To the design office,

We sell plumbing tools to homeowners, landlords and small maintenance crews. We need a hand-held electric drain cleaner: a mains tool that spins a steel cable out of a drum and into a blocked pipe. Our customers now crank theirs by hand or hold a dirty, whipping cable in a glove. We expect to sell 60,000 a year at a middle price, so cost matters, but a flimsy tool would come back to us.

It must clear pipes of 19 to 50 mm bore and take the cable that we already stock as a spare: 6.35 mm across, 7 m long, with a bulb tip, and screwed to a short leader that ends in an eye. The cable should turn at 500 rpm or more, with variable speed and reverse, and work against 2 N·m. It must feed out and back under power at 3 m/min or more, with both hands staying on the tool and no more than 40 N needed at the feed control. For a hard clog the user stops the motor and works the cable by hand. The tool must then grip the cable against 150 N, pushed or pulled, and one short move of the hand should set that grip.

It is used in dark cabinets under sinks, so keep it below 4.5 kg with its cable, 550 mm long and 210 mm wide. Runs last up to ten minutes. Dirty water comes back with the cable; the user must be able to empty it without tools down to 20 ml, a simple key excepted.

Supply is 120 V, 60 Hz, from a two-blade outlet. We want double insulation, ground-fault protection and compliance with UL 62841-1, including its test finger.

We mould, die cast, stamp, turn, mill and cut gears. Our suppliers offer blow moulding, extrusion, forging, sintered parts, springs, heat treatment, plating, motors, switches, cords and standard hardware.

## Design

The cable sets the scale. Seven metres must lie in a drum that turns, and the free length must spin about its own axis. The load is 2 N·m at 500 rpm or more. I size the drive for 2.6 N·m, because a tip that catches asks for more than a steady cut.

**One line from motor to nose**

I first try the motor beside the drum, to keep the tool short. The drum I want is 161 mm across and the motor measures 46 mm over its flats. Together that is 207 mm, which leaves 3 mm of the 210 for all walls and clearances. Below the drum, the motor needs an offset drive and takes the trigger hand's room. So everything goes on one axis: nose, feed, drum, gearbox, motor. That comes to about 500 mm without the cable's tip, inside the 550.

The drum is 85 mm long. Three layers of 6, 5 and 6 turns, at radii of 74.4, 69.1 and 63.8 mm, hold 7.4 m of cable. The turns spring out against the wall and are carried round by it.

An induction motor runs below 3600 rpm and would need little gearing, but at this power it would weigh around 3 kg, and the cable already takes 1.09 kg of the 4.5. A universal motor of 560 g runs at 20,000 rpm and is easily varied by the trigger. It needs a reduction of about 36. Two spur pairs of 6:1 with 18-tooth, 0.5 module pinions, folded back to the axis, would reach 59 mm from it. Two planetary stages do the same inside a case of 29.5 mm radius. Each has an 18-tooth sun, three 36-tooth planets and a 90-tooth ring, so the ratio is 1 + 90/18 = 6, and 20,000/36 gives 556 rpm.

Both stages share one ring gear, and all six planets are alike. That makes 360,000 planets a year, which suits sintering; their bores are honed after hardening. The motor pinion is hobbed from 16MnCr5 and case hardened, since it runs at full motor speed.

The output shaft drives the drum through a nylon hub with three lobes, which stands in a socket in the drum's back. This also helps the insulation: 3 mm of polyethylene lies between the hole for the cable's anchor screw and the socket, so no metal joins shaft and cable. At the front a 25 x 37 mm ball bearing carries the drum.

The drum is HDPE, which is tough and takes up hardly any water. Blow moulding would give it in one shot, but not the precise socket, anchor boss and drain seat. I mould two halves and weld them over a 3 mm lip. The drain is an M10 plug with an O-ring, 60 mm off the axis in the back face, where water gathers when the tool is tipped back. A window in the cage lets plug and key through.

**Letting the cable feed itself**

Driven pinch wheels would need a second drive past the turning drum. But the cable already spins. Three rollers set askew round it act as a nut, and it screws itself along. At a skew of 20 degrees it advances π x 6.35 x tan 20° = 7.3 mm a turn, or 4.0 m/min at 556 rpm. At 15 degrees it would be just under 3.

One trio could feed back by reversing the motor, but the tip would then turn out of whatever it has caught. So there are two trios of opposite hand, and the motor's reverse is kept for freeing a snag. Four rollers sit fixed above the cable; two more ride below it on a rocker. With the handle upright both lower rollers stand 3 mm clear, and sprung balls hold it there. Tilting the front handle 8 degrees brings one or the other up to the cable.

The handle presses on the rocker through two leaf springs, each 18 mm wide and 0.7 mm thick, so the pinch does not depend on the user's strength. The handle moves 2.2 degrees more before its head meets the tube. With the preset that bends the leaves about 1.0 mm, 23 mm from the pivot. At some 92 N/mm this gives 95 N, or 2.2 N·m. A hand centred 100 mm below the pivot feels 22 N; at 60 mm it feels 36 N. The leaves work at about 600 MPa, and full-hard 301 strip yields at about 965 MPa; their life under repeated bending is to be tested.

The rollers are stock 624 bearings on M4 screws. Their seats are zinc die castings, because six skewed, tapped faces can be cast near size and finished in a jig.

**Holding a wet cable**

A plain clamp relies on friction. At 0.1 for oiled steel, two faces need 750 N of squeeze to hold 150 N. I use the grooves between the turns instead. Two stainless spring jaws with bevelled edges stand on opposite sides, half a pitch apart, so that both find a groove. A ring with two inside ramps presses them in by about 1.2 mm in 52 degrees, and a dwell behind each ramp keeps the setting. A slotted stem takes the cable's pull off the jaws.

**Shells, wiring and assembly**

The housing halves, front housing, covers and handle are moulded in PA6 with 30% glass and mostly 2.5 mm walls. At 60,000 a year the moulds pay, and ribs that locate motor, switch and gearbox come with the shot. The two housing halves and the plates that close their openings are flame-rated, since they enclose the mains. The front housing is a single moulding, so the drum bearing, roller seat and rear guide bearing share one piece.

I buy the motor with its thermal cut-out, the trigger switch with reversing lever, the ground-fault plug and cord, the LED, bearings, screws and cable. The LED sits at the top of the cage and shines past the nose.

The gearbox is built up from its case and joined to the motor, then laid in the left half with lamp, switch, cord and trim. The right half closes with 12 screws. The drum slides onto the hub from the front, the finished front assembly follows with six screws, and the cable is coupled to its leader and wound in last.

**Against the brief**

- Pipes: met for entry; the tip is 14.6 mm across. In a 50 mm pipe it bores through a clog and does not scrape the wall. Whether that counts as cleared, or a wider tip is wanted, is a question to you that stays open.
- Stock cable: met, with room for 7.4 m.
- Speed, variable and reversible: met, 556 rpm at full trigger.
- 2 N·m: to be tested. At 556 rpm it takes 116 W from 276 W of input, or 42% overall.
- Feed of 3 m/min: 4.0 both ways without slip; to be tested with a wet cable. Both hands on the tool: met, one on the grip and one on the feed handle.
- Feed force of 40 N: met by calculation in mid grip, 22 N. Held high it is 36 N, but not safely: strip 0.03 mm thicker gives 36 x (0.73/0.70)³ = 41 N, and the balls' drag comes on top. Softer leaves or a lower grip have to be worked out.
- Lock set in one short move: met in travel, 52 degrees of the ring; the effort with firmer jaws is to be tested.
- Lock at 150 N: pulled, to be tested (over 600 N by estimate); **missed pushed** for part of the output. Pushed, I estimate 240 N for a typical tool, but with an oiled cable and a worn-in cam about 9% would fall short, the slackest 1% at 125 N. The ring must press the jaws in further; how far has to be worked out and tested, as it strains the spring jaws more and makes the ring stiffer to turn. Nothing stops the user from pulling the trigger with the lock shut, either, and a hand on the cable could be caught. A cut-off at the ring would bring the mains into the wet nose, so a warning on the left cover, beside the ring, is to tell the user to set the direction slider to its middle first, where it blocks the trigger; whoever forgets that is still at risk. So a lockout without mains in the nose, such as a mechanical link from ring to trigger, must be designed too.
- Mass: met, 3.8 kg. Length: met, 543 mm with the cable; the body is about 500 mm, and the cable's tip stands 44 mm out of the nose. Parked 25 mm further out it would make 568 mm, so the user has to wind the cable in until the neck of its bulb lies in the nose. Width: met, 190 mm.
- Water left: about 14 ml by estimate, to be tested. Only the drain is sealed, so a full drum can drip from the nose when it points down.
- Ten-minute runs: to be tested for motor temperature.
- Supply: met, with a 120 V motor and a two-blade NEMA 1-15P plug.
- Light in dark cabinets: provided; to be tested in use.
- Double insulation and ground-fault protection: built in, to be tested. Test finger: met at the fan by calculation. Open slots 7 mm wide would stop a 12 mm finger, but the tapered probe could reach the fan's rim 4.5 mm down, and the fan can cut. So moulded bars cross the slots and leave gaps of 3.2 mm at most. The probe's tip is rounded to a radius of 2 mm and sinks 2 - √(2² - 1.6²) = 0.8 mm into such a gap. The bars leave about two thirds of the slots' area, so the cooling is to be tested with them. The other openings and the rest of UL 62841-1 are to be tested too.
- Volume: the processes suit 60,000 a year. Middle price: not costed; parts and moulds have to be priced before release.
- Not flimsy: not shown. There is no slip clutch, so a caught tip can put the motor's stall torque, raised about 36 times by the gears, and not just 2.6 N·m, on gears, hub and cable. That load has to be calculated, and drops and wear tested.

**Not in the model yet**

The model that follows doesn't have the firmer jaws, the lighter feed, the printed warning or the lockout yet, and they hold up its release.

design.py (build123d, millimetres) builds the pieces and their assembly, and ends with product, the parts list, where each made piece names the folder of its shop programs. Its other words: bodies: what moves as one, the first standing still; joins: how the copies of a body hold; joints: a tree, each at 0 in the pose drawn; stops: copies that meet at the end of a range; loops: pins that close a linkage; couples: gears, screws, belts and cables; followers: pushed along until they touch; springs: their two ends; cables: drawn only; order: each copy with the way it comes from, and how far; show: about six seconds of the product at work; stands: false if it is held, hung or bolted down; along: threaded on before the wire is fixed; planet: wheels on a carrier; bends: pressed aside as the other moves; in_place: wound, tied or threaded where it sits; limbs: a latch, tab or flap that bends as part of its piece; yearly: how many are made in a year; spec: the ratings, loads, sizes and flows of such a product. Part 1 of 2:

FILE: design.py
"""Hand-held electric drain cleaner: a motor spins the cable's drum, and a tilting handle feeds the cable out or in."""
from bisect import bisect
from functools import cache
from itertools import accumulate
from math import acos, asin, copysign, cos, degrees, hypot, pi, radians, sin, sqrt, tan

from build123d import *


# The cable's axis is X, and x = 0 is the seam between front housing and cage. Profiles are (x, radius[, corner radius]),
# side views are (x, z[, corner radius]), and a depth is measured sideways from the middle plane.
AXIS_Z = 290
WALL, RIB, DRAFT, FINE, PLAY = 2.5, 1.3, 1.5, 0.5, 0.15
PILOT, CLEAR, WELL, BOSS, SEAT = 3.2, 4.3, 8, 8.4, 7.5  # for 3.9 mm tapping screws; SEAT is the depth of their heads

# Cage and motor housing
CAGE = [(-5, 89), (26, 88.5, 20), (52, 84.5, 14), (65, 73, 14), (70.5, 55, 10), (73, 38, 3), (117, 38, 4), (126, 22)]
BAND, BAND_HALF = [(-5, 94.5), (53, 94, 8), (69, 76, 10), (85, 30)], 16
SPINE, SPINE_HALF = [(-5, 92), (50, 91.5, 16), (70, 77, 16), (78, 30)], 15
HUMP = [(-5, 97.5), (19, 97.5), (36, 90)]  # x, top
CAGE_WINDOW = [(35, 31, 38), (50, 21, 23), (72, 20, 22)]  # x, depth, lower edge
LUG = [(-28, 83.3), (-42, 83.2, 2), (-52.5, 77, 2), (-54.5, 69)]  # y, z
RIM_R, RIM_ANGLES, RIM_SEAT = 88, range(0, 360, 60), -9
TRUNK = [(64, 49, 11, 32, -48), (196, 49, 11, 32, -48), (210, 39.5, 14, 29, -44), (224, 36.5, 16, 27, -37), (258, 32, 17, 24, -36)]  # x, top, its half width, shoulder, bottom
TRUNK_HALF = 23
PANEL, PANEL_HALF = [(112, 33.5), (240, 33.5), (231, 11, 3), (214, 11), (214, -14), (200, -16), (170, -25), (112, -31)], 27
BUTT, BUTT_HALF = [(200, 29), (248, 29, 3), (250, 42.5, 8), (271.5, 42.5, 11), (277, -48.5, 11), (255, -48.5, 8), (252, -38.5, 2), (216, -38.5, 12), (200, -16)], 23.5
GUARD, GUARD_HALF = [(87, -36), (99, -91, 14), (190, -91), (190, -36)], 12
FINGER_HOLE = [(106, -47.5, 5), (113, -82, 4), (159, -82, 9), (159, -47.5, 5)]
GRIP = Plane((186, 0, -40), (sin(radians(15)), 0, -cos(radians(15))), (0, -1, 0))
GRIP_ROWS = [(-16, -28, 40, 17), (0, -32, 36, 20.5), (15, -32, 23, 20), (32, -32, 17, 18), (47, -25, 18, 17.5), (60, -21, 20, 17.5),
             (80, -22.5, 23, 18), (100, -21, 24.5, 18), (113, -19.5, 25.5, 18), (122, -23, 27, 19.5), (138, -23, 26.5, 19.5)]  # along, front, back, half width
PALM = [(190, -62), (193, -74, 8), (206, -85, 14), (209, -104, 20), (206, -122, 12), (217, -137, 12), (255, -143), (240, -62)]
BADGE, BADGE_HALF = (145.5, -0.5, 42, 28), 34  # x, z, length, height
ROSE_X, ROSE_D, ROSE_HALF = 184, 31, 33
FAN_GROOVE, FAN_GROOVE_Z = [(93, 48), (93, 39), (100.5, 31.5), (109.5, 31.5), (115, 39), (115, 48)], 32.5
FAN_SLOTS = [(105, 4.5 * k, 7, 2.2) for k in range(-5, 6)]  # the bars between them keep the test finger off the fan
OVALS, OVAL_Z = (177.5, 199.7, 222), 22.3
LOUVRES, LOUVRE_Z, LOUVRE_RISE = [(220, 232), (239.5, 245), (252.5, 258)], -2, (9, 13.5)  # from, knee
BUTTONS, BUTTON_Z, BUTTON_D = (223.5, 235.5, 247.5), -25, 8.5
BUTTON_PAD = [(207, -14, 2), (254, -15, 3), (256, -34, 2), (218, -34, 3), (208, -22, 3)]
DIMPLES = [(133.5, -26.5), (128, -37)]
HOUSING_SCREWS = [(77, 40), (77, -39), (121, 40), (121, -39), (212, 30), (260, 31), (265, -37), (203, -31), (105, -81), (207, -120), (203, -161), (234, -152)]
WING, TOP_HALF = (170.5, 38.3, 47, 8), 8.5
TOP_PLATE = [(143, 42), (143, 49.6), (174, 49.6), (177, 53.5, 1), (196, 53.5, 2), (203, 46), (203, 42)]
CHEEK = [(179, 40), (184, 53.3, 1.5), (197, 53.3, 3), (212, 36)]
SLIDER, SLIDER_HALF, SLIDER_STOP, SLIDER_TRAVEL = (153.5, -39.3, 17, 7), 27, 14.5, 4
SWITCH, SWITCH_HALF, LEVER_X, TRIGGER_TRAVEL = (180, -63.5, 26, 37), 9, 178, 6.5
TRIGGER, TRIGGER_HALF = [(145, -48.5), (160.3, -48.5), (160.3, -80.5), (151.5, -80.5, 2), (152, -57, 12)], 7
CAPACITOR, CHOKES, FILTER_HALF = (197, -99, 18, 14), [(229, -11.5, 16, 8), (255, -11.5, 16, 8)], 4
LAMP_X, LAMP_Z, LEAD_Z = 4, 91, 45.3
BRIDGES = [((26, 85.6), (31, 85.1)), ((50, 82.5), (54, 80.1)), ((64, 66), (65.7, 60.5))]
CORD_D, SLEEVE = 7.5, Plane((225.5, 0, -172), (sin(radians(33)), 0, -cos(radians(33))), (0, -1, 0))  # the cord guard is straight so that its core pins draw
SLEEVE_L, SLEEVE_FLANGE, STAR, TAB = 67, -12, (39, 19.5), [(14, 3), (45, 3), (55.5, 25, 11), (35, 37, 11)]
CLAMP, CLAMP_SPAN, CLAMP_H = Pos(214, 0, -141) * Rot(0, -18, 0), 16, 6

# Motor and two greased planetary stages, 36 : 1
STACK, STATOR_R, STATOR_HALF, FAN_X, BAFFLE_X, BAFFLE_R = (128, 158), 27, 23, 102.5, 112.3, 17
MODULE, SUN, PLANET, BACKLASH = 0.5, 18, 36, 0.06
ANNULUS, ORBIT, STAGE = SUN + 2 * PLANET, MODULE * (SUN + PLANET) / 2, 2 + 2 * PLANET / SUN
PLANETS, PLANET_W, CARRIER_T, CARRIER_R, PIN_D, END_PLAY = (0, 120, 240), 7, 5, 18, 4, 0.2
PLANET_BORE, PIN_HOLE, THRUST_BORE, PINION_BORE, PINION_LEAD = 4.05, 3.98, 12, 4.05, 0.4
SLOW_X, FAST_X, RING_X, RING_R, RING_L, THRUST_T = 66, 78.5, 70.5, 27, 20.5, 0.8
CASE_R, CASE_END, EAR_X, EAR_Z, KEYS = 29.5, 94.3, 82, 33, (45, 135, 225, 315)
OUTPUT_BEARINGS, SHAFT_TIP, SHAFT_D, SHAFT_FLOAT, HEAD_AF, TIP_AF = (50, 58.5), 36.5, 10, 0.4, 11.5, 8

# Drum and cable
DRUM_SEAM, DRUM_R, DRUM_FACE, DRUM_REAR, MOUTH_R = 10, 80.5, -27, 58, 30
DRUM_FRONT = [(DRUM_FACE, 46, 4), (-19, 57, 10), (-9, DRUM_R - 0.4, 10), (DRUM_SEAM, DRUM_R)]
DRUM_BACK = [(DRUM_SEAM, DRUM_R), (52, DRUM_R - 0.75, 9), (DRUM_REAR, 71, 7)]
SOCKET = [(48 * cos(radians(a)), 48 * sin(radians(a)), 16) for a in (90, 210, 330)]
SOCKET_DEEP, SOCKET_TAPER, HUB_X, ANCHOR = 29, 6, 34, (13, 0, 12)
DRAIN_Z, DRAIN_SEAT, DRAIN_D, GLAND = -60, DRUM_REAR - 3.6, 10, 1.15  # plug and key pass through a window of the cage
FLANGE_SCREWS, DRUM_BEARING_X = [(37 * cos(radians(a)), 37 * sin(radians(a))) for a in (90, 210, 330)], -62.5
CABLE_D, WIRE_D, CABLE_PITCH, CABLE_END, CABLE_OUT = 6.35, 1.6, 2.1, -56, 6500
TURNS = [(-265.8, 5.5), (-262, 6.2), (-258.2, 6.5), (-254.2, 6.5), (-250.2, 6.5), (-246.2, 6.5), (-242.2, 6.5), (-238.2, 6.3), (-234.4, 5.5),
         (-231.2, 4.6), (-228.4, 3.9), (-226, 3.3), (-223.9, 2.9), (-221.9, 2.55), *((-219.8 + CABLE_PITCH * k, 2.33) for k in range(33)), (-149, 1.2), (-140, 0.6), (-130, 0.6)]  # x and radius of each turn of wire

# Front housing, nose and cable lock
CONE = [(-66, 25.6), (-53, 26, 6), (-49, 31), (-34.5, 61.5, 3), (-25.5, 65.5), (-23, 68.5), (-14, 88.5, 2), (5, 89.2)]
ARCH = [(22, -5), (22.1, 0), (21.8, 9, 8), (12, 19.5, 8), (-12, 19.5, 8), (-21.8, 9, 8), (-22.1, 0), (-22, -5)]  # y, z
BULKHEAD_X, BULKHEAD_R, POST_X, POST_R, POST_ANGLES = -180, 24.55, -210, 20, (45, 135, 225, 315)
NOSE, NOSE_SEAT, GUIDES = [(-222.7, 23.5, 1), (-219.5, 27.4, 2), (-211.5, 28.35), (-209.7, 28.4)], -217, (-212, -185)
LOCK = [(-209.4, 28), (-208.3, 29.1), (-207, 29.15), (-198, 29), (-192, 27.6), (-178.5, 27.3), (-177.2, 26.2)]
LOCK_BORE, LOCK_TURN, FLUTES, CAM_X, CAM_W, CAM_OPEN, CAM_SHUT = 24.8, 52, 10, -194, 6, 13.42, 12.3
JAW_T, JAW_W, JAW_R, JAW_OUT, JAW_X, JAW_TIP, JAW_LAND, JAW_BEVEL = 0.8, 8, 3.2, 12.8, -188, 3.6, 0.25, 30
JAWS = {45: 0, 225: -CABLE_PITCH / 2}  # angle: shift, so that both edges find a groove of the cable
STEM, STEM_BORE = (GUIDES[0] + 6.2, GUIDES[1] - 0.2), 7.4

# Self-feed
PIVOT_X, PIVOT_Z, TILT, SQUEEZE = -113, -15, 8, 2.2
COVER = [(-177, 17), (-176.4, 27.3), (-171, 31.8, 2), (-80, 32), (-72, 33.5), (-64, 33.5, 3), (-58.5, 29), (-57.5, 17)]
COVER_RIBS, STRIPE = (-145, -126, -107), [(-162, 10.5, 4), (-68, 28), (-68, -14), (-160, -14, 6), (-166, 0, 8)]
COVER_FLAT = [(-132, -14), (-124, -2, 6), (-73, 8.5, 6), (-64, 15), (-50, 15), (-50, -4), (-94, -7, 2), (-96, -14)]
COVER_CUPS = [(-153.5 + 18.3 * k, 1 + 3.6 * k) for k in range(4)]
COVER_SCREWS = [(-160, 25.6), (-71, 25.6), (-160, -21), (-71, -23)]
DISC_R, DISC_HALF, HEAD_R, HEAD_HALF = 36, 25, 32.8, 22.2
HANDLE = Plane((PIVOT_X, 0, PIVOT_Z), (0, 0, -1), (0, -1, 0))
HANDLE_ROWS = [(18, -24, 22, 16), (34, -22, 21, 16), (47, -17.5, 19, 15.5), (60, -16, 22, 16), (73, -15.5, 24, 16.5), (86, -18, 25, 17), (115, -18.5, 26.5, 17.5), (147, -18.5, 26.5, 17.5)]
GROOVES = [(-96.5, -80.5, 1.2), (-104, -90, 3), (-115, -105.5, 3), (-125.5, -118, 3), (-136, -132.5, 3), (-147, -147, 3)]  # z in front, z behind, width
HANDLE_SCREWS = [(-120, -55), (-104, -55), (-109, -97), (-119, -150), (-99, -150)]
ROLLER_D, ROLLER_W, ROLLER_X, SKEW, SEAT_SCREWS, SEAT_TOP, SEAT_GATE = 13, 5, 21, 20, (-8, 8), 17, (-16.5, -1)
ROCKER_HALF, LEAF_Z, LEAF, LEAVES, LEAF_REST = 13, -29, (50, 18, 0.7), 2, 23
BUSH_D, BUSH_BORE, ROCKER_BORE, AXLE_THREAD, LEAF_THREAD, HUB_THREAD = 8, 6.2, 8.1, 10.2, 7, 10
BALL_Z, BALL_D, BALL_DEPTH, BALL_FLOOR, DETENT_D, DETENT_WIRE = -38.7, 5, 20.87, 9, 4.6, 0.6
PLUG = Pos(560, -40, 15)


# ---------------------------------------------------------------- sketches and bodies

def side(depth=0):
    return Plane.XZ.offset(depth)


def across(x):
    return Plane.YZ.offset(x)


def polar(r, angle):
    return r * cos(radians(angle)), r * sin(radians(angle))


def outline(points, plane, wall=0, taper=0):
    """A closed line through (u, v[, corner radius]), drawn in by wall; its corners leave room for a taper."""
    spots = [Vector(p[:2]) for p in points]
    hand = copysign(1, sum(a.cross(b).Z for a, b in zip(spots, spots[1:] + spots[:1])))
    corners = []
    for before, at, after, point in zip(spots[-1:] + spots, spots, spots[1:] + spots[:1], points):
        a, b = (at - before).normalized(), (after - at).normalized()
        at += Vector(0, 0, hand).cross(a + b) * wall / (1 + a.dot(b))
        if len(point) == 2:
            corners.append([at])
            continue
        convex = copysign(1, hand * a.cross(b).Z)
        r, half = max(point[2] - wall * convex, 0.4, 0.3 + taper * convex), acos(a.dot(b)) / 2
        corners.append([at - a * r * tan(half), at + (b - a).normalized() * r * (1 / cos(half) - 1), at + b * r * tan(half)])
    edges = []
    for corner, following in zip(corners, corners[1:] + corners[:1]):
        edges += [Edge.make_three_point_arc(*corner)] if len(corner) == 3 else []
        edges += [Edge.make_line(corner[-1], following[0])] if (corner[-1] - following[0]).length > 1e-6 else []
    return plane * Wire(edges)


def oblong(u, v, length, height, *corner):
    return [(u + i * length / 2, v + j * height / 2, *corner) for i, j in ((-1, -1), (1, -1), (1, 1), (-1, 1))]


def bar(a, b, width, *corner):
    a, b = Vector(a), Vector(b)
    out = Vector(0, 0, width / 2).cross((b - a).normalized())
    return [(p.X, p.Y, *corner) for p in (a - out, b - out, b + out, a + out)]


def prism(points, plane, height, draft=DRAFT, wall=0, edge=0):
    """An extrusion that narrows by draft, its far edge rounded; with wall, the room inside it."""
    solid = Solid.extrude(Face(outline(points, plane, wall / cos(radians(draft)), abs(height) * tan(radians(draft)))), plane.z_dir * height)
    way = Axis(plane.origin, plane.z_dir * height)
    if draft:
        solid = solid.draft(solid.faces().sort_by(way)[1:-1], Plane(way.position, z_dir=way.direction), draft)
    return solid.fillet(edge, solid.faces().sort_by(way)[-1].edges()) if edge > 0 else solid


def peg(u, v, d, plane, height, draft=FINE):
    """A round prism."""
    start = Plane(plane.from_local_coords((u, v)), z_dir=plane.z_dir * height)
    return Solid.make_cone(d / 2, d / 2 - abs(height) * tan(radians(draft)), abs(height), start) if draft else Solid.make_cylinder(d / 2, abs(height), start)


def ring(points, wall=0):
    return Solid.revolve(Face(outline(points, Plane.XY, wall)), 360, Axis.X)


def turned(profile, wall=0):
    """A solid of revolution about X; with wall, the room inside it."""
    whole = Face(outline(profile + [(x, -r, *corner) for x, r, *corner in profile[::-1]], Plane.XY, wall))
    return Solid.revolve(whole.split(Plane.ZX).face(), 360, Axis.X)


def blend(*wires):
    return Solid.make_loft(wires, ruled=True)


def block(x0, x1, y0, y1, z0, z1):
    return Solid.make_box(x1 - x0, y1 - y0, z1 - z0, Plane((x0, y0, z0)))


def grip_section(s, front, back, half):
    """Half of a full, rounded section, which runs 1 past the middle plane."""
    mid, a, lean = (front + back) / 2, (back - front) / 2, tan(radians(2.5))
    fine = [Vector(s, mid + (a - lean * z) * copysign(abs(cos(t)) ** 0.72, cos(t)), z - 1) for t in (k * pi / 200 for k in range(201)) for z in [(half + 1) * round(sin(t), 9) ** 0.72]]
    run = [0, *accumulate((q - p).length for p, q in zip(fine, fine[1:]))]
    spots = [(bisect(run, length) - 1, length) for length in (run[-1] * k / 12 for k in range(1, 12))]
    points = [fine[0], *(fine[i] + (fine[i + 1] - fine[i]) * ((length - run[i]) / (run[i + 1] - run[i])) for i, length in spots), fine[-1]]
    ways = [Vector(0, -lean, way).normalized() * run[-1] / 12 for way in (1, -1)]
    return Wire([Edge.make_spline(points, ways, parameters=list(range(13)), scale=False), Edge.make_line(fine[-1], fine[0])])


def grip(rows, plane, wall=0, heel=8):
    """A flowing half grip through rows, closed by a rounded heel; with wall, the room inside it."""
    *rows, (end, front, back, half) = [(s, front + wall, back - wall, half - wall) for s, front, back, half in rows]
    mid, deep = (front + back) / 2, heel - wall
    rows += [(end - heel + deep * (1 - f ** 2.2) ** (1 / 2.2), mid + (front - mid) * f, mid + (back - mid) * f, half * f) for f in (1, 0.98, 0.92, 0.82, 0.7, 0.55, 0.4, 0.25, 0.12)]
    steps = [hypot(b[0] - a[0], max(abs(v - u) for u, v in zip(a[1:], b[1:]))) for a, b in zip(rows, rows[1:])]
    rates = [[(v - u) / h for u, v in zip(a, b)] for a, b, h in zip(rows, rows[1:], steps)]
    slopes = [rates[0], *([2 * p * q / (p + q) if p * q > 0 else 0 for p, q in zip(a, b)] for a, b in zip(rates, rates[1:])), rates[-1]]
    run, sections = [0, *accumulate(steps)], []
    for length in (run[-1] * i / 35 for i in range(36)):  # even steps keep the loft fair
        k = min(bisect(run, length), len(steps)) - 1
        h, t = steps[k], (length - run[k]) / steps[k]
        row = [(1 + 2 * t) * (1 - t) ** 2 * a + t * (1 - t) ** 2 * h * p + t * t * (3 - 2 * t) * b + t * t * (t - 1) * h * q for a, b, p, q in zip(rows[k], rows[k + 1], slopes[k], slopes[k + 1])]
        sections.append(plane * grip_section(*row))
    return Solid.make_loft(sections)


def rib(a, b, start=0, width=RIB):
    return prism(bar(a, b, width), side(start), 40, -FINE)


def bosses(spots, far):
    """Screw bosses of a half shell: with pilot holes on the near side, solid and thicker around the wells on the far side."""
    with BuildPart() as posts:
        for x, z in spots:
            add(peg(x, z, BOSS, side(), 34, -FINE))
            if far:
                add(peg(x, z, WELL + 3.6, side(SEAT - WALL), 29, -FINE))
            else:
                add(peg(x, z, PILOT + 0.1, side(), 34), mode=Mode.SUBTRACT)
    return posts.part


def wells(spots):
    return [hole for x, z in spots for hole in (peg(x, z, WELL, side(SEAT), 30, -FINE), peg(x, z, CLEAR, side(SEAT), -SEAT - 1, -FINE), peg(x, z, 6.2, side(1.7), -3, 0))]


def spigots(spots):
    """They locate the two halves."""
    return [peg(x, z, 6, side(), -1.5, 0) - peg(x, z, PILOT + 0.1, side(), -2, 0) for x, z in spots]


NEAR = block(-300, 400, -150, 0, -300, 150)


# ---------------------------------------------------------------- motor housing

def trunk_section(x, top, half, shoulder, bottom, wall):
    flank = [(half, top - 0.3, 5), (TRUNK_HALF, shoulder, 6), (TRUNK_HALF, bottom + 20, 20), (17, bottom + 0.5, 4)]
    return outline([(0, top), *flank, (0, bottom), *[(-y, z, r) for y, z, r in flank[::-1]]], across(x), wall)


def hump_section(x, top, wall):
    return outline([(0, top), (7.5, top - 0.2, 2), (top - 75, 76), (75 - top, 76), (-7.5, top - 0.2, 2)], across(x), wall)


@cache
def housing_body(wall):
    """The outer form of a half, or what lies a wall inside it."""
    with BuildPart() as body:
        add(turned(CAGE, wall))
        add(turned(BAND, wall) & prism(oblong(40, 0, 110, 2 * BAND_HALF + 2), side(20), 80, wall=wall))
        add(turned(SPINE, wall) & block(-9, 90, wall - SPINE_HALF, 9, -99, 99))
        add(blend(*[hump_section(x, top, wall) for x, top in HUMP]))
        add(blend(*[trunk_section(*row, wall) for row in TRUNK]))
        add(prism(PANEL, side(-1), PANEL_HALF + 1 - wall, wall=wall))
        x, z, length, height = BADGE
        add(prism(oblong(x, z, length + 17, height + 17, 11), side(24), BADGE_HALF - 24 - wall, 36, wall))
        add(peg(ROSE_X, 0, ROSE_D + 1 - 2 * wall, side(20), ROSE_HALF - 20 - wall, 8))
        add(prism(BUTT, side(-1), BUTT_HALF + 1 - wall, wall=wall, edge=4 - wall))
        add(prism(GUARD, side(-1), GUARD_HALF + 1 - wall, wall=wall, edge=4 - wall))
        add(grip(GRIP_ROWS, GRIP, wall))
        add(blend(*[outline(FINGER_HOLE, side(depth), -wall - flare) for depth, flare in ((-2, -0.05), (8, 0.2), (13, 2.2), (30, 4))]), mode=Mode.SUBTRACT)
        add(ring(FAN_GROOVE, -wall) & prism(oblong(105, 0, 40, 2 * FAN_GROOVE_Z), side(15 - wall), 35, -DRAFT, -wall), mode=Mode.SUBTRACT)
    return body.part


@cache
def housing_windows():
    """Openings in the side of a half."""
    cage = blend(*[outline([(-depth, 99), (-depth, z + 28, 8), (-depth - 28, z, 8), (-99, z - 2), (-99, 99)], Plane((x, 0, 0), (0, 1, 0), (1, -0.03, 0))) for x, depth, z in CAGE_WINDOW + [(90, *CAGE_WINDOW[-1][1:])]])
    slots = [*[(oblong(*slot, 0.8), 13) for slot in FAN_SLOTS], (oblong(*WING, 4), 12), (oblong(*SLIDER, 3), 12)]
    slots += [(oblong(x, OVAL_Z, 18, 6.5, 3.25), 19) for x in OVALS]
    slots += [(bar((ROSE_X + k - 5.5, k + 5.5), (ROSE_X + k + 5.5, k - 5.5), 2.4, 1.2), 26) for k in (-2.2, 2.2)]
    for start, knee in LOUVRES:
        x, z = knee + LOUVRE_RISE[0], LOUVRE_Z + LOUVRE_RISE[1]
        slots += [([(start, LOUVRE_Z - 1.6, 1), (knee + 1, LOUVRE_Z - 1.6, 1), (x + 2.6, z + 1, 1), (x - 1.4, z + 1, 0.8), (knee - 1, LOUVRE_Z + 1.6), (start, LOUVRE_Z + 1.6, 1)], 19)]
    cuts = [prism(points, side(depth), 42 - depth, -1, -PLAY) for points, depth in slots]
    return [cage, cage.mirror(Plane.XY), *cuts, *[peg(x, BUTTON_Z, BUTTON_D + 2 * PLAY, side(17), 11, -3) for x in BUTTONS]]


@cache
def housing_notches():
    """Openings in the seam, for top plate, trigger and cord guard."""
    (x0, _), *_, (x1, _) = TOP_PLATE
    return [prism(oblong((x0 + x1) / 2, 49, x1 - x0 + 0.8, 14.6), side(-1), TOP_HALF + 1 + PLAY),
            prism(oblong(157, -64.4, 16, 33.8), side(-1), TRIGGER_HALF + 1.4),
            SLEEVE * turned([(SLEEVE_FLANGE + 4, 7.35), (8, 7.35)])]

def nest(x, z, length, height, half, start):
    """Crossed ribs that hold a box on all sides"""
    with BuildPart() as ribs:
        add([rib((x + k * length / 4, z - height / 2 - 3), (x + k * length / 4, z + height / 2 + 3), start) for k in (-1, 1)])
        add(rib((x - length / 2 - 3, z), (x + length / 2 + 3, z), max(start, half - 1.6)))
        add(prism(oblong(x, z, length, height), side(half + 0.1), -half, -1, -0.1), mode=Mode.SUBTRACT)
    return ribs.part

def housing_inside(far):
    """Cradles, nests and bosses"""
    with BuildPart() as inside:
        for x, r in ((EAR_X - 1, CASE_R + 0.05), (89, CASE_R + 0.05), (CASE_END + WALL + 1, 24)):  # gearbox
            add(rib((x, -50), (x, 50)) - turned([(x - 2, r), (x + 2, r)]))
        add(rib((BAFFLE_X, -50), (BAFFLE_X, 50)) - turned([(BAFFLE_X - 2, BAFFLE_R), (BAFFLE_X + 2, BAFFLE_R)]))  # makes the fan draw through the motor
        add(prism(oblong(92, 0, 16, 2 * EAR_Z + 12), side(-1), BOSS / 2 + 1.1), mode=Mode.SUBTRACT)
        add(prism(oblong(97, LEAD_Z + 2, 38, 7), side(-1), 3.2), mode=Mode.SUBTRACT)  # for the lamp's leads
        add([rib(*ends) for ends in BRIDGES])  # they keep those leads off the drum
        for x, r in ((STACK[0] - 1, 24), (STACK[0] + 7, STATOR_R + 0.05), (STACK[1] - 7, STATOR_R + 0.05), (STACK[1] + 1, 24)):  # stator
            add(rib((x, -31), (x, 31)) - (turned([(x - 2, r), (x + 2, r)]) & block(0, 200, -STATOR_HALF - 0.05, 9, -40, 40)))
        for x, r in ((LAMP_X - 2.6, 3.1), (LAMP_X + 0.9, 1.7)):  # lamp
            add(rib((x, LAMP_Z - 6), (x, 99)) - peg(0, LAMP_Z, 2 * r, across(x - 2), 4, 0))
        for s, r in ((SLEEVE_FLANGE - 2.6, 5), (SLEEVE_FLANGE + 2.6, 7.6)):  # cord guard
            add(SLEEVE * (prism(bar((s, -11), (s, 16), RIB), Plane.XY, 25, -FINE) - turned([(s - 2, r), (s + 2, r)])))
        add([nest(*SWITCH, SWITCH_HALF, 5.5), *[nest(*box, FILTER_HALF, 1.5) for box in (CAPACITOR, *CHOKES)]])
        add(prism(oblong(*SLIDER, 3), side(SLIDER_STOP), 12, -1, -2.6))
        add(bosses(HOUSING_SCREWS, far))
        add(prism(oblong(8, 0, 22, BOSS + 0.6), side(RIM_R - 5), 11, -1))
        add([prism(oblong(8, k * 77.5, 22, 12), side(39.5), 16, -1) - turned([(-5, DRUM_R + 2.7), (25, DRUM_R + 2.7)]) for k in (-1, 1)])
        if not far:
            add(CLAMP * bosses([(k * CLAMP_SPAN / 2, 0) for k in (-1, 1)], far))
            add(CLAMP * rib((-CLAMP_SPAN / 2 + 3, 0), (CLAMP_SPAN / 2 - 3, 0), CORD_D / 2 - 0.6, 2))
    return inside.part


def rim_pilots():
    """Screw holes, and a pocket that cores out each lug"""
    return [peg(y, z, PILOT + 0.3, across(-1), 19) for y, z in [*(polar(RIM_R, a) for a in RIM_ANGLES[2:5]), (-49.7, 75), (-49.7, -75)]]


def housing_half(far):
    with BuildPart() as half:
        add(housing_body(0))
        lug = blend(outline(LUG, across(-2)), outline(LUG, across(19)), outline([(y + 3, z - 5, *r) for y, z, *r in LUG], across(25)))
        add([lug, lug.mirror(Plane.XY)])
        add(grip(GRIP_ROWS, GRIP, -0.6) & prism(PALM, side(-2), 30))
        add(prism(CHEEK, side(-1), TOP_HALF + 4))
        add(prism(BUTTON_PAD, side(21), 3.6, 20))
        add([prism(oblong(204, z, 19, 5.5), side(PANEL_HALF - 1), 2.8, 25) for z in (-9, -2, 5)])
        add(prism(oblong(*BADGE, 3), side(BADGE_HALF - 0.6), 2, -20), mode=Mode.SUBTRACT)
        add(peg(ROSE_X, 0, 19, side(ROSE_HALF - 0.8), 2, -45), mode=Mode.SUBTRACT)
        add([peg(x, z, 6, side(depth), 9, -15) for (x, z), depth in zip(DIMPLES, (PANEL_HALF - 0.7, 19.8))], mode=Mode.SUBTRACT)
        add(housing_body(WALL) - housing_inside(far), mode=Mode.SUBTRACT)
        add(block(0, 300, -150, 0, -200, 150), mode=Mode.INTERSECT)
        add(housing_windows() + housing_notches() + rim_pilots(), mode=Mode.SUBTRACT)
        add(wells(HOUSING_SCREWS), mode=Mode.SUBTRACT) if far else add(spigots(HOUSING_SCREWS))
    return half.part


def make_left_housing():
    return housing_half(False)


def make_right_housing():
    return housing_half(True).mirror(Plane.XZ)  # the far side mirrors the near one and takes the screw heads


def top_plate_pockets():
    x, z, length, _ = WING
    return [prism(oblong(u, 0, long, wide), Plane.XY.offset(z - 5), top - z + 5) for u, long, wide, top in ((x, length - 6, 37, z + 2), (173, 56, 13, 45.5), (170, 50, 13, 47.5), (186.5, 16, 13, 51.3))]


def make_top_plate():
    x, z, _, _ = WING
    with BuildPart() as plate:
        add(prism(oblong(*WING, 4), side(), 22, FINE, 0.05))
        add(prism(TOP_PLATE, side(), TOP_HALF, 1))
        add([prism([(k, 49), (k + 0.6, 51), (k + 2.4, 51), (k + 3.6, 49)], side(), TOP_HALF - 0.3, 1) for k in range(144, 174, 5)])
        add(prism(oblong(x - 10, z, 22, 4, 2), side(20.2), 4, -10), mode=Mode.SUBTRACT)
        add([prism(oblong(x + k, z, 1.4, 10), side(20.8), 3, -10) for k in (4, 8.5, 13, 17.5)], mode=Mode.SUBTRACT)
        add(top_plate_pockets(), mode=Mode.SUBTRACT)
        add(NEAR, mode=Mode.INTERSECT)
        mirror(about=Plane.XZ)
    return plate.part


def make_side_plate():
    with BuildPart() as plate:
        Box(BUTTONS[-1] - BUTTONS[0] + BUTTON_D + 2, 2 * (BUTT_HALF - WALL - 0.1), 2)
        button = turned([(21.2, 0.8), (21.6, BUTTON_D / 2), (24, BUTTON_D / 2, 1.2), (25.3, 0.8)])
        for x in BUTTONS:
            with Locations((x - BUTTONS[1], 0)):
                add([button.rotate(Axis.Z, a) for a in (90, -90)])
            add([prism(oblong(x - BUTTONS[1], 0, 1.6, 44), Plane.XY, h) for h in (3.5, -3.5)])
    return plate.part


def make_slider():
    _, _, length, height = SLIDER
    with BuildPart() as slider:
        add(prism(oblong(0, 0, length, height, 3), side(-SLIDER_HALF), 2 * SLIDER_HALF, 0))
        chamfer(slider.faces().filter_by(Axis.Y).edges(), 0.6)
        Box(length + 4, 2 * (SLIDER_STOP - SLIDER_TRAVEL), 2.5)  # meets the guides at both ends of the travel
        floor = Plane.XY.offset(-height / 2)
        add([prism(oblong(0, k * 14.3, length - 5, 20.5, 2), floor, height - 2) for k in (-1, 1)], mode=Mode.SUBTRACT)
        add(prism(oblong(0, 0, 12, 3.5, 1.75), floor, height - 2, FINE), mode=Mode.SUBTRACT)  # for the switch's pin
    return slider.part


def make_lens():
    with BuildPart() as lens:
        add(turned([(-11.5, 2.8, 1), (LAMP_X - 1.7, 3), (LAMP_X - 1.7, 3.9), (LAMP_X, 3.9)]))
        add(turned([(-9.5, 1.5), (LAMP_X - 1, 1.6), (LAMP_X - 1, 2), (LAMP_X + 1, 2)]), mode=Mode.SUBTRACT)
    return lens.part


def make_cord_guard():
    s, f = SLEEVE_L, SLEEVE_FLANGE
    with BuildPart() as guard:
        add(turned([(f - 1.7, 10), (f + 1.7, 10), (f + 1.7, 7.5), (6, 7.5), (s - 2, 5.8), (s - 2, 7.3, 0.6), (s, 7.3, 0.6)]))
        with BuildSketch(Plane.XY.offset(-1.5)):
            add(Face(outline(TAB, Plane.XY)))
            with Locations(STAR):
                Circle(5, mode=Mode.SUBTRACT)
                with PolarLocations(6, 8):
                    SlotOverall(8, 1.8, mode=Mode.SUBTRACT)  # the drain plug is stowed here
        extrude(amount=3)
        add(turned([(f - 3, CORD_D / 2), (s + 1, CORD_D / 2)]), mode=Mode.SUBTRACT)
    return guard.part


def make_cord_clamp():
    with BuildPart() as clamp:
        add(prism(oblong(0, 0, CLAMP_SPAN + BOSS, BOSS, BOSS / 2), Plane.XY, CLAMP_H))
        add(prism(oblong(0, 0, CORD_D + 0.5, 12), Plane.XY, CORD_D / 2 - 0.6, 15), mode=Mode.SUBTRACT)
        add([peg(k * CLAMP_SPAN / 2, 0, CLEAR + 0.1, Plane.XY, CLAMP_H) for k in (-1, 1)], mode=Mode.SUBTRACT)
    return clamp.part


# ---------------------------------------------------------------- gearbox

def teeth(count, tip=1.0, root=1.25, thin=BACKLASH):
    """An involute outline with a tooth on +X; tip and root in modules."""
    pitch, angle = MODULE * count / 2, radians(20)
    base, top, low = pitch * cos(angle), pitch + tip * MODULE, pitch - root * MODULE
    start = max(base, low)

    def spot(r, tooth, hand):
        roll = acos(min(base / r, 1))
        return polar(r, tooth + hand * degrees((pi * MODULE / 2 - thin) / (2 * pitch) + tan(angle) - angle - tan(roll) + roll))

    edges = []
    for tooth in (360 * k / count for k in range(count)):
        for hand in (-1, 1):
            edges += [Edge.make_three_point_arc(*[spot(r, tooth, hand) for r in (start, (2 * start + top) / 3, top)])]
            edges += [Edge.make_line(spot(low, tooth, hand), spot(start, tooth, hand))] if start > low else []
        edges += [Edge.make_line(spot(top, tooth, -1), spot(top, tooth, 1)), Edge.make_line(spot(low, tooth, 1), spot(low, tooth + 360 / count, -1))]
    return Face(Wire(edges))


def make_pinion():
    with BuildPart() as pinion:
        with BuildSketch():
            add(teeth(SUN))
            add(shaft_end(PINION_BORE), mode=Mode.SUBTRACT)
        extrude(amount=PLANET_W)
        add(peg(0, 0, MODULE * (SUN + 2) - 2 * PINION_LEAD, Plane.XY, PLANET_W, -45), mode=Mode.INTERSECT)  # leads it into mesh
    return pinion.part


def shaft_end(d):
    with BuildSketch() as end:
        Circle(d / 2)
        with Locations((d - 0.5, 0)):
            Rectangle(d, d, mode=Mode.SUBTRACT)
    return end.sketch


def make_planet():
    with BuildPart() as planet:
        with BuildSketch():
            add(teeth(PLANET, 0.9), rotation=180 / PLANET)
            Circle(PLANET_BORE / 2, mode=Mode.SUBTRACT)
        extrude(amount=PLANET_W)
    return planet.part


def make_ring_gear():
    with BuildPart() as gear:
        with BuildSketch():
            Circle(RING_R)
            add(teeth(ANNULUS, 1.15, 0.85, -BACKLASH), rotation=180 / ANNULUS, mode=Mode.SUBTRACT)
            with Locations([polar(RING_R + 0.7, a) for a in KEYS]):
                Circle(2, mode=Mode.SUBTRACT)
        extrude(amount=RING_L)
    return gear.part


def carrier_plate():
    with BuildPart() as plate:
        with BuildSketch():
            Circle(CARRIER_R)
            with Locations([polar(ORBIT, a) for a in PLANETS]):
                Circle(PIN_HOLE / 2, mode=Mode.SUBTRACT)
        extrude(amount=CARRIER_T)
    return plate.part


def make_sun_carrier():
    with BuildPart() as carrier:
        add(carrier_plate())
        extrude(teeth(SUN), amount=PLANET_W + END_PLAY, dir=(0, 0, -1))
    return carrier.part


def make_output_carrier():
    with BuildPart() as carrier:
        add(carrier_plate())
        with BuildSketch():
            RegularPolygon(HEAD_AF / 2 + 0.08, 6, major_radius=False)  # floats on the shaft's hexagon
        extrude(amount=CARRIER_T, mode=Mode.SUBTRACT)
    return carrier.part


def make_output_shaft():
    with BuildPart() as shaft:
        journal, head = OUTPUT_BEARINGS[0] + 0.3, OUTPUT_BEARINGS[1] + 6
        for af, start, end in ((TIP_AF, SHAFT_TIP, journal), (HEAD_AF, head, SLOW_X + CARRIER_T)):
            with BuildSketch(Plane.XY.offset(start)):
                RegularPolygon(af / 2, 6, major_radius=False)
            extrude(amount=end - start)
        add(peg(0, 0, SHAFT_D, Plane.XY.offset(journal), head - journal, 0))
        add(tapped(Plane.XY.offset(SHAFT_TIP).reverse(), HUB_THREAD), mode=Mode.SUBTRACT)
    return shaft.part


def tapped(face, deep):
    """A blind M4 hole under a face, drilled 1.5 past its thread."""
    return face.location * Rot(0, 90, 0) * turned([(-0.5, 2), (deep, 2), (deep, 1.65), (deep + 1.5, 1.65), (deep + 2.45, 0.05)])


def make_thrust_washer():
    with BuildPart() as washer:
        with BuildSketch():
            Circle(RING_R)
            Circle(THRUST_BORE / 2, mode=Mode.SUBTRACT)
        extrude(amount=THRUST_T)
    return washer.part


def make_gear_case():
    front, rear = OUTPUT_BEARINGS
    with BuildPart() as case:
        add(turned([(front, 13.3), (SLOW_X - 3, 13.5, 1), (SLOW_X - 3, CASE_R - 0.35, 2), (CASE_END, CASE_R)]))
        add([prism(oblong(0, k * (EAR_Z - 3), BOSS, BOSS + 6, BOSS / 2), across(CASE_END), EAR_X - CASE_END, FINE) for k in (-1, 1)])
        add(turned([(front - 1, 10.99), (front + 6, 10.99), (front + 6, 9.5), (rear, 9.5), (rear, 10.99), (SLOW_X - 0.5, 10.99), (SLOW_X - 0.5, 24.8),
                    (RING_X, 24.9), (RING_X, RING_R + 0.1), (CASE_END + 1, RING_R + 0.32)]), mode=Mode.SUBTRACT)
        add([peg(*polar(RING_R + 0.2, a), 2.9, across(RING_X), RING_L - 0.5) for a in KEYS])
        add([peg(0, k * EAR_Z, PILOT + 0.1, across(CASE_END), EAR_X - CASE_END) for k in (-1, 1)], mode=Mode.SUBTRACT)
    return case.part


def make_gear_cap():
    face, back = RING_X + RING_L + THRUST_T, CASE_END + WALL
    with BuildPart() as cap:
        add(turned([(CASE_END, CASE_R), (back, CASE_R - 0.1), (back, 12.1, 1), (CASE_END + 6, 12)]))
        add(prism(oblong(0, 0, BOSS, 2 * EAR_Z + BOSS, BOSS / 2), across(CASE_END), WALL))
        add([ring([(face, a), (face, b), (CASE_END, b + 0.05), (CASE_END, a - 0.05)]) for a, b in ((24.6, RING_R + 0.1), (7, 10.5))])
        add(turned([(face - 1, 8), (CASE_END, 7.9), (CASE_END, 9.5), (CASE_END + 7, 9.5)]), mode=Mode.SUBTRACT)
        add([peg(0, k * EAR_Z, CLEAR, across(CASE_END), WALL) for k in (-1, 1)], mode=Mode.SUBTRACT)
    return cap.part


# ---------------------------------------------------------------- drum

def socket(wall, deep):
    return prism(SOCKET, across(DRUM_REAR), -deep, SOCKET_TAPER, wall)


def make_drive_hub():
    with BuildPart() as hub:
        add(socket(PLAY, DRUM_REAR - HUB_X))
        add(peg(0, 0, 70, across(DRUM_REAR), WALL, -DRAFT))
        add(prism(SOCKET, across(DRUM_REAR + WALL), HUB_X - DRUM_REAR, SOCKET_TAPER, WALL - 0.1), mode=Mode.SUBTRACT)
        add(peg(0, 0, 13.5, across(OUTPUT_BEARINGS[0] - SHAFT_FLOAT), HUB_X + 1.5 - OUTPUT_BEARINGS[0], -1))  # its screw seats it on the shaft's end, clear of the bearing
        add([prism(bar((0, 0), polar(27.5, a), 1.6), across(48), HUB_X + 1 - 48, -FINE) for a in (90, 210, 330)])
        add(prism([polar((TIP_AF + 0.2) / sqrt(3), a) for a in range(30, 390, 60)], across(HUB_X + WALL), 15, -FINE, 0.08), mode=Mode.SUBTRACT)
        add(peg(0, 0, CLEAR, across(HUB_X), WALL), mode=Mode.SUBTRACT)
    return hub.part


def drum_back_body(wall):
    return turned([(DRUM_SEAM - 8, DRUM_R + 0.15), *DRUM_BACK[1:]], wall) - socket(-wall, SOCKET_DEEP + wall)


def drain_holes():
    """The plug lies sunk in the turning drum, over its O-ring and a brass insert"""
    return [peg(0, DRAIN_Z, 18, across(DRAIN_SEAT), 5, -DRAFT), peg(0, DRAIN_Z, 15.4, across(DRAIN_SEAT), -GLAND, 0), peg(0, DRAIN_Z, DRAIN_D + 1, across(DRAIN_SEAT), -GLAND - DRAIN_D, 0)]


def make_drum_back():
    x, y, z = ANCHOR
    with BuildPart() as drum:
        add(drum_back_body(0))
        add(drum_back_body(WALL), mode=Mode.SUBTRACT)
        add([block(-9, DRUM_SEAM - 3, -90, 90, -90, 90), ring([(0, DRUM_R - 1.4), (DRUM_SEAM, DRUM_R - 1.25), (DRUM_SEAM, 90), (0, 90)])], mode=Mode.SUBTRACT)  # welding lip
        floor = DRUM_REAR - SOCKET_DEEP - 1
        add([peg(y, z, BOSS, across(x), floor - x, -FINE), *[prism(oblong(y, z, *size), across(x + 2), floor - x - 2, -FINE) for size in ((22, 1.6), (1.6, 22))]])  # the cable's anchor
        add(peg(y, z, PILOT, across(x), 13), mode=Mode.SUBTRACT)
        add([peg(0, DRAIN_Z, 23, across(DRUM_REAR - 1), DRAIN_SEAT - DRUM_REAR - 2, 1), peg(0, DRAIN_Z, 17.5, across(DRAIN_SEAT - GLAND), -DRAIN_D, 1)])
        add(drain_holes(), mode=Mode.SUBTRACT)
    return drum.part


def drum_front_body(wall):
    return turned([*DRUM_FRONT[:-1], (DRUM_SEAM + 8, DRUM_R + 0.17)], wall)


def make_drum_front():
    with BuildPart() as drum:
        add(drum_front_body(0))
        add(drum_front_body(WALL), mode=Mode.SUBTRACT)
        add([block(DRUM_SEAM, 30, -90, 90, -90, 90), turned([(DRUM_SEAM - 3, DRUM_R - 1.295), (DRUM_SEAM, DRUM_R - 1.25)])], mode=Mode.SUBTRACT)
        add(peg(0, 0, 2 * MOUTH_R, across(DRUM_FACE), WALL, 1), mode=Mode.SUBTRACT)
        add([peg(y, z, BOSS, across(DRUM_FACE + 1), 12.5, 1) for y, z in FLANGE_SCREWS])
        add([peg(y, z, PILOT, across(DRUM_FACE), 11.5) for y, z in FLANGE_SCREWS], mode=Mode.SUBTRACT)
    return drum.part


def make_drum_flange():
    x, face, guide = DRUM_BEARING_X, DRUM_FACE, CABLE_D / 2 + 0.15
    with BuildPart() as flange:
        add(ring([(x, guide), (x, 12.52), (x + 7, 12.52), (x + 7, 14), (-44, 14.2, 3), (face - WALL, 30.5, 2), (face - WALL, 43.9), (face, 44), (face, MOUTH_R - PLAY),
                  (face + 2, MOUTH_R - 0.25), (face + 2, 28), (face - 1, 27.8), (-42.5, 11.7, 4), (x + 8, 11.3), (x + 7, 10.2), (x + 3.5, 9.5), (x + 2.2, guide)]))
        add([peg(y, z, CLEAR, across(face - WALL), WALL) for y, z in FLANGE_SCREWS], mode=Mode.SUBTRACT)
    return flange.part


# ---------------------------------------------------------------- front housing, nose and lock

@cache
def cone_body(wall):
    with BuildPart() as body:
        add(turned(CONE, wall))
        add(blend(*[hump_section(x, top, wall) for x, top in ((-15 + wall, 86), (-9 + wall, 97.2), (3, 97.6))]))
        add([prism(oblong(k * 86, 0, 17, 2 * BAND_HALF - 1.6), across(0), RIM_SEAT + wall, wall=wall) for k in (-1, 1)])
        lug = prism([*LUG[:-1], (-54.5, 69), (-40, 72)], across(0), RIM_SEAT, 1)
        if not wall:
            add([lug, lug.mirror(Plane.XY), lug.mirror(Plane.XZ), lug.rotate(Axis.X, 180)])
        for a in RIM_ANGLES:  # seats for the screw heads
            pocket = oblong(RIM_R + 5.5, 0, 20, 10, 4) if a % 180 else [(RIM_R - 5.5, 0, 4), (RIM_R + 9, -25), (RIM_R + 9, 25)]
            seat = prism(pocket, across(RIM_SEAT + wall), -12, -DRAFT, -wall * 0.8)
            add(seat.rotate(Axis.X, a), mode=Mode.SUBTRACT)
    return body.part


def arch(x0, x1, wall=0):
    return prism(ARCH, across(x0), x1 - x0, 0, wall)

def channel():
    """The room inside the arch, open below."""
    x0, x1 = BULKHEAD_X + 3.3, CONE[0][0] - 0.3
    inner = [(19.9, -30), (19.3, 8, 6), (11, SEAT_TOP, 6), (-11, SEAT_TOP, 6), (-19.3, 8, 6), (-19.9, -30)]
    return prism(inner, across(x0 - 2), x1 - x0 + 4, 0) & prism(oblong((x0 + x1) / 2, 0, x1 - x0, 60), Plane.XY.offset(SEAT_TOP), -50, -FINE)


def cable_holes():
    return [peg(0, 0, 13, across(BULKHEAD_X), 6), peg(0, 0, 13, across(CONE[0][0] + 3), -6)]

def rim_holes():
    return [peg(*polar(RIM_R, a), 4.7, across(0), RIM_SEAT) for a in RIM_ANGLES]


def lens_hole():
    return peg(0, LAMP_Z, 6.1, across(0), -18, -FINE)


def make_front_housing():
    x, collar = BULKHEAD_X, CONE[0][0]
    with BuildPart() as housing:
        add(cone_body(0))
        ribs = [prism(bar(polar(20, a), polar(84, a), RIB + 0.2), across(-12), -54, -FINE) for a in range(30, 390, 60)]
        room = cone_body(WALL) - [r - turned([(-56, 19), (-46, 27), (-29, 58), (-10, 84)]) for r in ribs]
        add(room - [peg(*polar(RIM_R, a), BOSS, across(0), -12, -FINE) for a in RIM_ANGLES], mode=Mode.SUBTRACT)
        add(block(0, 9, -99, 99, -99, 99), mode=Mode.SUBTRACT)
        add(ring([(collar + 1, 16.5), (DRUM_BEARING_X, 16.6), (DRUM_BEARING_X, 18.49), (DRUM_BEARING_X + 8, 18.49), (DRUM_BEARING_X + 8, 20.8), (collar + 1, 21)]))
        add(turned([(collar - 0.8, 1), (collar, CONE[0][1]), (collar + 1, CONE[0][1] - 1)]))
        add(arch(x + 1, collar + 1))
        add(turned([(x, BULKHEAD_R - 0.05), (x + 3, BULKHEAD_R), (x + 3.6, 1)]))
        add(channel(), mode=Mode.SUBTRACT)
        posts = {polar(POST_R, a): POST_X + JAWS.get(a, 0) for a in POST_ANGLES}
        add([peg(0, 0, 23.5, across(GUIDES[1] - 1.5), 7.5, -1), *[peg(*spot, 8, across(tip), x + 1 - tip, -FINE) for spot, tip in posts.items()]])
        add([peg(0, 0, 18.98, across(GUIDES[1] - 1.5), 7.5, 0), *cable_holes()], mode=Mode.SUBTRACT)
        add([peg(*spot, PILOT + 0.1, across(tip), x - tip) for spot, tip in posts.items()], mode=Mode.SUBTRACT)
        add([*rim_holes(), lens_hole()], mode=Mode.SUBTRACT)
        add([peg(PIVOT_X + k, 0, CLEAR, Plane.XY.offset(SEAT_TOP), 4, -FINE) for k in SEAT_SCREWS], mode=Mode.SUBTRACT)
    return housing.part


def nose_wells():
    return [peg(*polar(POST_R, a), WELL + 0.2, across(NOSE_SEAT), -8, -3) for a in POST_ANGLES]


def make_nose_cover():
    x = GUIDES[0]
    with BuildPart() as nose:
        add(ring([(NOSE[0][0], 14.5, 1), *NOSE, (NOSE[-1][0], 26), (-218.3, 25.1), (-220.5, 22.5), (-220.5, 16.2), (x + 0.2, 14.5), (x + 0.2, 11.7),
                  (x + 7.5, 11.6), (x + 7.5, 9.49), (x, 9.49), (x, 6.2), (x - 2, 6.3), (x - 2, 12.6, 1)]))
        for a in POST_ANGLES:
            y, z = polar(POST_R, a)
            add(peg(y, z, 11, across(POST_X), -11, -FINE) & turned(NOSE, 1) + peg(0, 0, 54, across(POST_X - 2), 2, 0) - peg(0, 0, 28.6, across(-230), 30, 0))
        add(nose_wells() + [peg(*polar(POST_R, a), CLEAR, across(NOSE_SEAT), 8, -FINE) for a in POST_ANGLES], mode=Mode.SUBTRACT)
        add([prism(bar(polar(13, a), polar(25, a), JAW_W + 0.2), across(POST_X + shift - JAW_T), 3, 0) for a, shift in JAWS.items()], mode=Mode.SUBTRACT)  # keys the lock springs
    return nose.part


def cam_bore():
    """Two lobes, each a dwell between two ramps"""
    mid = CAM_OPEN - 0.6 * (CAM_OPEN - CAM_SHUT)
    run = [(27, CAM_OPEN), (21.5, mid), (12, CAM_SHUT), (-8, CAM_SHUT), (-28, CAM_SHUT), (-37.5, mid), (-43, CAM_OPEN), (-98, CAM_OPEN)]
    spots = [polar(r, a - turn) for turn in (0, 180) for a, r in run]
    return Face(Wire([Edge.make_three_point_arc(spots[k], spots[k + 1], spots[(k + 2) % 16]) for k in range(0, 16, 2)]))


def make_lock_ring():
    post = degrees(asin(4.18 / POST_R))
    with BuildPart() as lock:
        add(ring([*LOCK, (LOCK[-1][0], LOCK_BORE + 0.05), (CAM_X + CAM_W, LOCK_BORE - 0.15), (LOCK[0][0], LOCK_BORE + 0.05)]))
        flute = prism(oblong(29.8, 0, 4, 7.5, 1), across(LOCK[2][0] + 0.5), 18, -FINE)
        add([flute.rotate(Axis.X, 360 * (k + 0.25) / FLUTES - 14) for k in range(FLUTES)], mode=Mode.SUBTRACT)
        add(prism(bar(polar(27, 195), polar(29, 195), 0.8), across(-184), 8, -1), mode=Mode.SUBTRACT)  # index tick
        add(peg(0, 0, 31, across(CAM_X + CAM_W), -CAM_W))
        for a in POST_ANGLES:  # the spokes stop against the posts
            start, end = a + post, a + 90 - post - LOCK_TURN
            add(prism([polar(14.5, start), polar(26.5, start), polar(26.5, end), polar(14.5, end)], across(CAM_X + CAM_W), -4, FINE))
        extrude(across(CAM_X) * cam_bore(), amount=CAM_W, dir=(1, 0, 0), mode=Mode.SUBTRACT)
    return lock.part


def make_lock_spring():
    t, r, bevel = JAW_T, JAW_R, (JAW_T - JAW_LAND) / tan(radians(JAW_BEVEL))
    with BuildPart() as spring:
        add(prism([(POST_X, POST_R + 4), (POST_X, JAW_OUT, r), (JAW_X, JAW_OUT, r + t), (JAW_X, JAW_TIP + bevel), (JAW_X - t + JAW_LAND, JAW_TIP), (JAW_X - t, JAW_TIP),
                   (JAW_X - t, JAW_OUT - t, r), (POST_X - t, JAW_OUT - t, r + t), (POST_X - t, POST_R + 4)], Plane.XY.offset(-JAW_W / 2), JAW_W, 0))
        add(peg(POST_R, 0, 4.2, across(POST_X - 1), 2, 0), mode=Mode.SUBTRACT)
    return spring.part


def make_lock_stem():
    """It keeps both guide bearings in their seats, and its slots take the cable's pull off the lock springs."""
    (x0, x1), bore = STEM, STEM_BORE / 2
    with BuildPart() as stem:
        add(ring([(x0, 9.35), (x0 + 2, 9.35), (x0 + 2.2, 6), (x1 - 2.4, 6), (x1 - 2.2, 9.35), (x1, 9.35), (x1, 7.5), (x1 - 0.5, 7), (x1 - 0.5, bore + 0.1),
                  ((x0 + x1) / 2, bore), (x0 + 0.5, bore + 0.1), (x0 + 0.5, 7), (x0, 7.5)]))
        add([prism(oblong(JAW_X + shift - 0.65, 0, 1.6, JAW_W + 0.4), side(), k * 10, -FINE) for k, shift in zip((-1, 1), JAWS.values())], mode=Mode.SUBTRACT)
    return stem.part


# ---------------------------------------------------------------- self-feed

@cache
def cover_body(wall):
    with BuildPart() as body:
        add(turned(COVER, wall))
        if not wall:
            (x0, z0, _), (x1, z1), *_ = STRIPE
            ribs = [ring([(x - 6.5, 31), (x - 4, 33.3), (x + 4, 33.3), (x + 6.5, 31)]) for x in COVER_RIBS]
            add([r & prism([(x0, z0 - 2), (x1, z1 - 2), (x1, 40), (x0, 40)], side(-2), 40) for r in ribs])
            add(turned([(-170, 33.5), (-66, 33.5)]) & prism(STRIPE, side(10), 30, 8))
        add(prism(COVER_FLAT, side(DISC_HALF + 3.5 - wall), 9, -25, -wall * 0.5), mode=Mode.SUBTRACT)
        add(prism(oblong(PIVOT_X, PIVOT_Z - 12, 2 * DISC_R - 5, 28), side(DISC_HALF - wall), 12, -20, -wall * 0.5), mode=Mode.SUBTRACT)
        disc = turned([(-4, DISC_R + 0.4), (DISC_HALF - 2.5, DISC_R - 0.2), (DISC_HALF, DISC_R - 3)], wall)
        add((Pos(PIVOT_X, 0, PIVOT_Z) * Rot(0, 0, -90) * disc) & block(-200, 0, -50, 9, -60, 0))
        add([peg(x, z, 8.5 + 1.4 * wall, side(DISC_HALF + 4 - wall * 0.8), 8, -15) for x, z in COVER_CUPS], mode=Mode.SUBTRACT)
    return body.part


@cache
def cover_notches():
    """Openings in the seam, for the tube and the handle."""
    return [arch(-180, -62, -PLAY), turned([(-180, 18), (-62, 18)]), turned([(CONE[0][0] - 0.3, 26.1), (-50, 26.1)]),
            prism(oblong(PIVOT_X, PIVOT_Z - 32, 62, 26), side(-1), 18)]


def cover_window():
    return prism(oblong(-57, 6, 16, 15, 2), side(20), 20, -DRAFT)


def cover_half(far):
    with BuildPart() as cover:
        add(cover_body(0))
        boss = ring([(DISC_HALF - 1, 6.6), (DISC_HALF + 5, 7), (DISC_HALF + 5, 9.5), (DISC_HALF + 1.6, 10.5), (DISC_HALF + 1.6, 13), (DISC_HALF + 3.8, 13.8, 0.8), (DISC_HALF + 3.8, 16, 0.8), (DISC_HALF - 1, 17.5)])
        add(Pos(PIVOT_X, 0, PIVOT_Z) * Rot(0, 0, -90) * boss)
        if far:  # keys the nut
            add(peg(PIVOT_X, PIVOT_Z, 15.5, side(DISC_HALF - 1), 10))  # it also shrouds the bolt's tip
            add(prism([(PIVOT_X + x, PIVOT_Z + z) for x, z in (polar(5.9, a) for a in range(0, 360, 60))], side(DISC_HALF), 10, -FINE), mode=Mode.SUBTRACT)
        else:
            add(peg(PIVOT_X, PIVOT_Z, 13.3, side(DISC_HALF), 9, -DRAFT), mode=Mode.SUBTRACT)
        inside = [bosses(COVER_SCREWS, far), rib((CONE[0][0] - 1.3, -40), (CONE[0][0] - 1.3, 40)), peg(PIVOT_X, PIVOT_Z, 18, side(DISC_HALF - WALL), 6, -DRAFT)]
        add(cover_body(WALL) - inside, mode=Mode.SUBTRACT)
        add(NEAR, mode=Mode.INTERSECT)
        add([*cover_notches(), cover_window(), peg(PIVOT_X, PIVOT_Z, BUSH_D + 0.15, side(20), 9, 0)], mode=Mode.SUBTRACT)
        add(peg(PIVOT_X, BALL_Z, 3.8, side(DISC_HALF - WALL), 1, 35), mode=Mode.SUBTRACT)  # the ball rests here in neutral
        add(prism(oblong(PIVOT_X, PIVOT_Z - 30, 0.8, 4), side(DISC_HALF - 0.3), 1, 0), mode=Mode.SUBTRACT)  # index tick
        add(wells(COVER_SCREWS), mode=Mode.SUBTRACT) if far else add(spigots(COVER_SCREWS))
    return cover.part


def make_left_cover():
    return cover_half(False)


def make_right_cover():
    return cover_half(True).mirror(Plane.XZ)
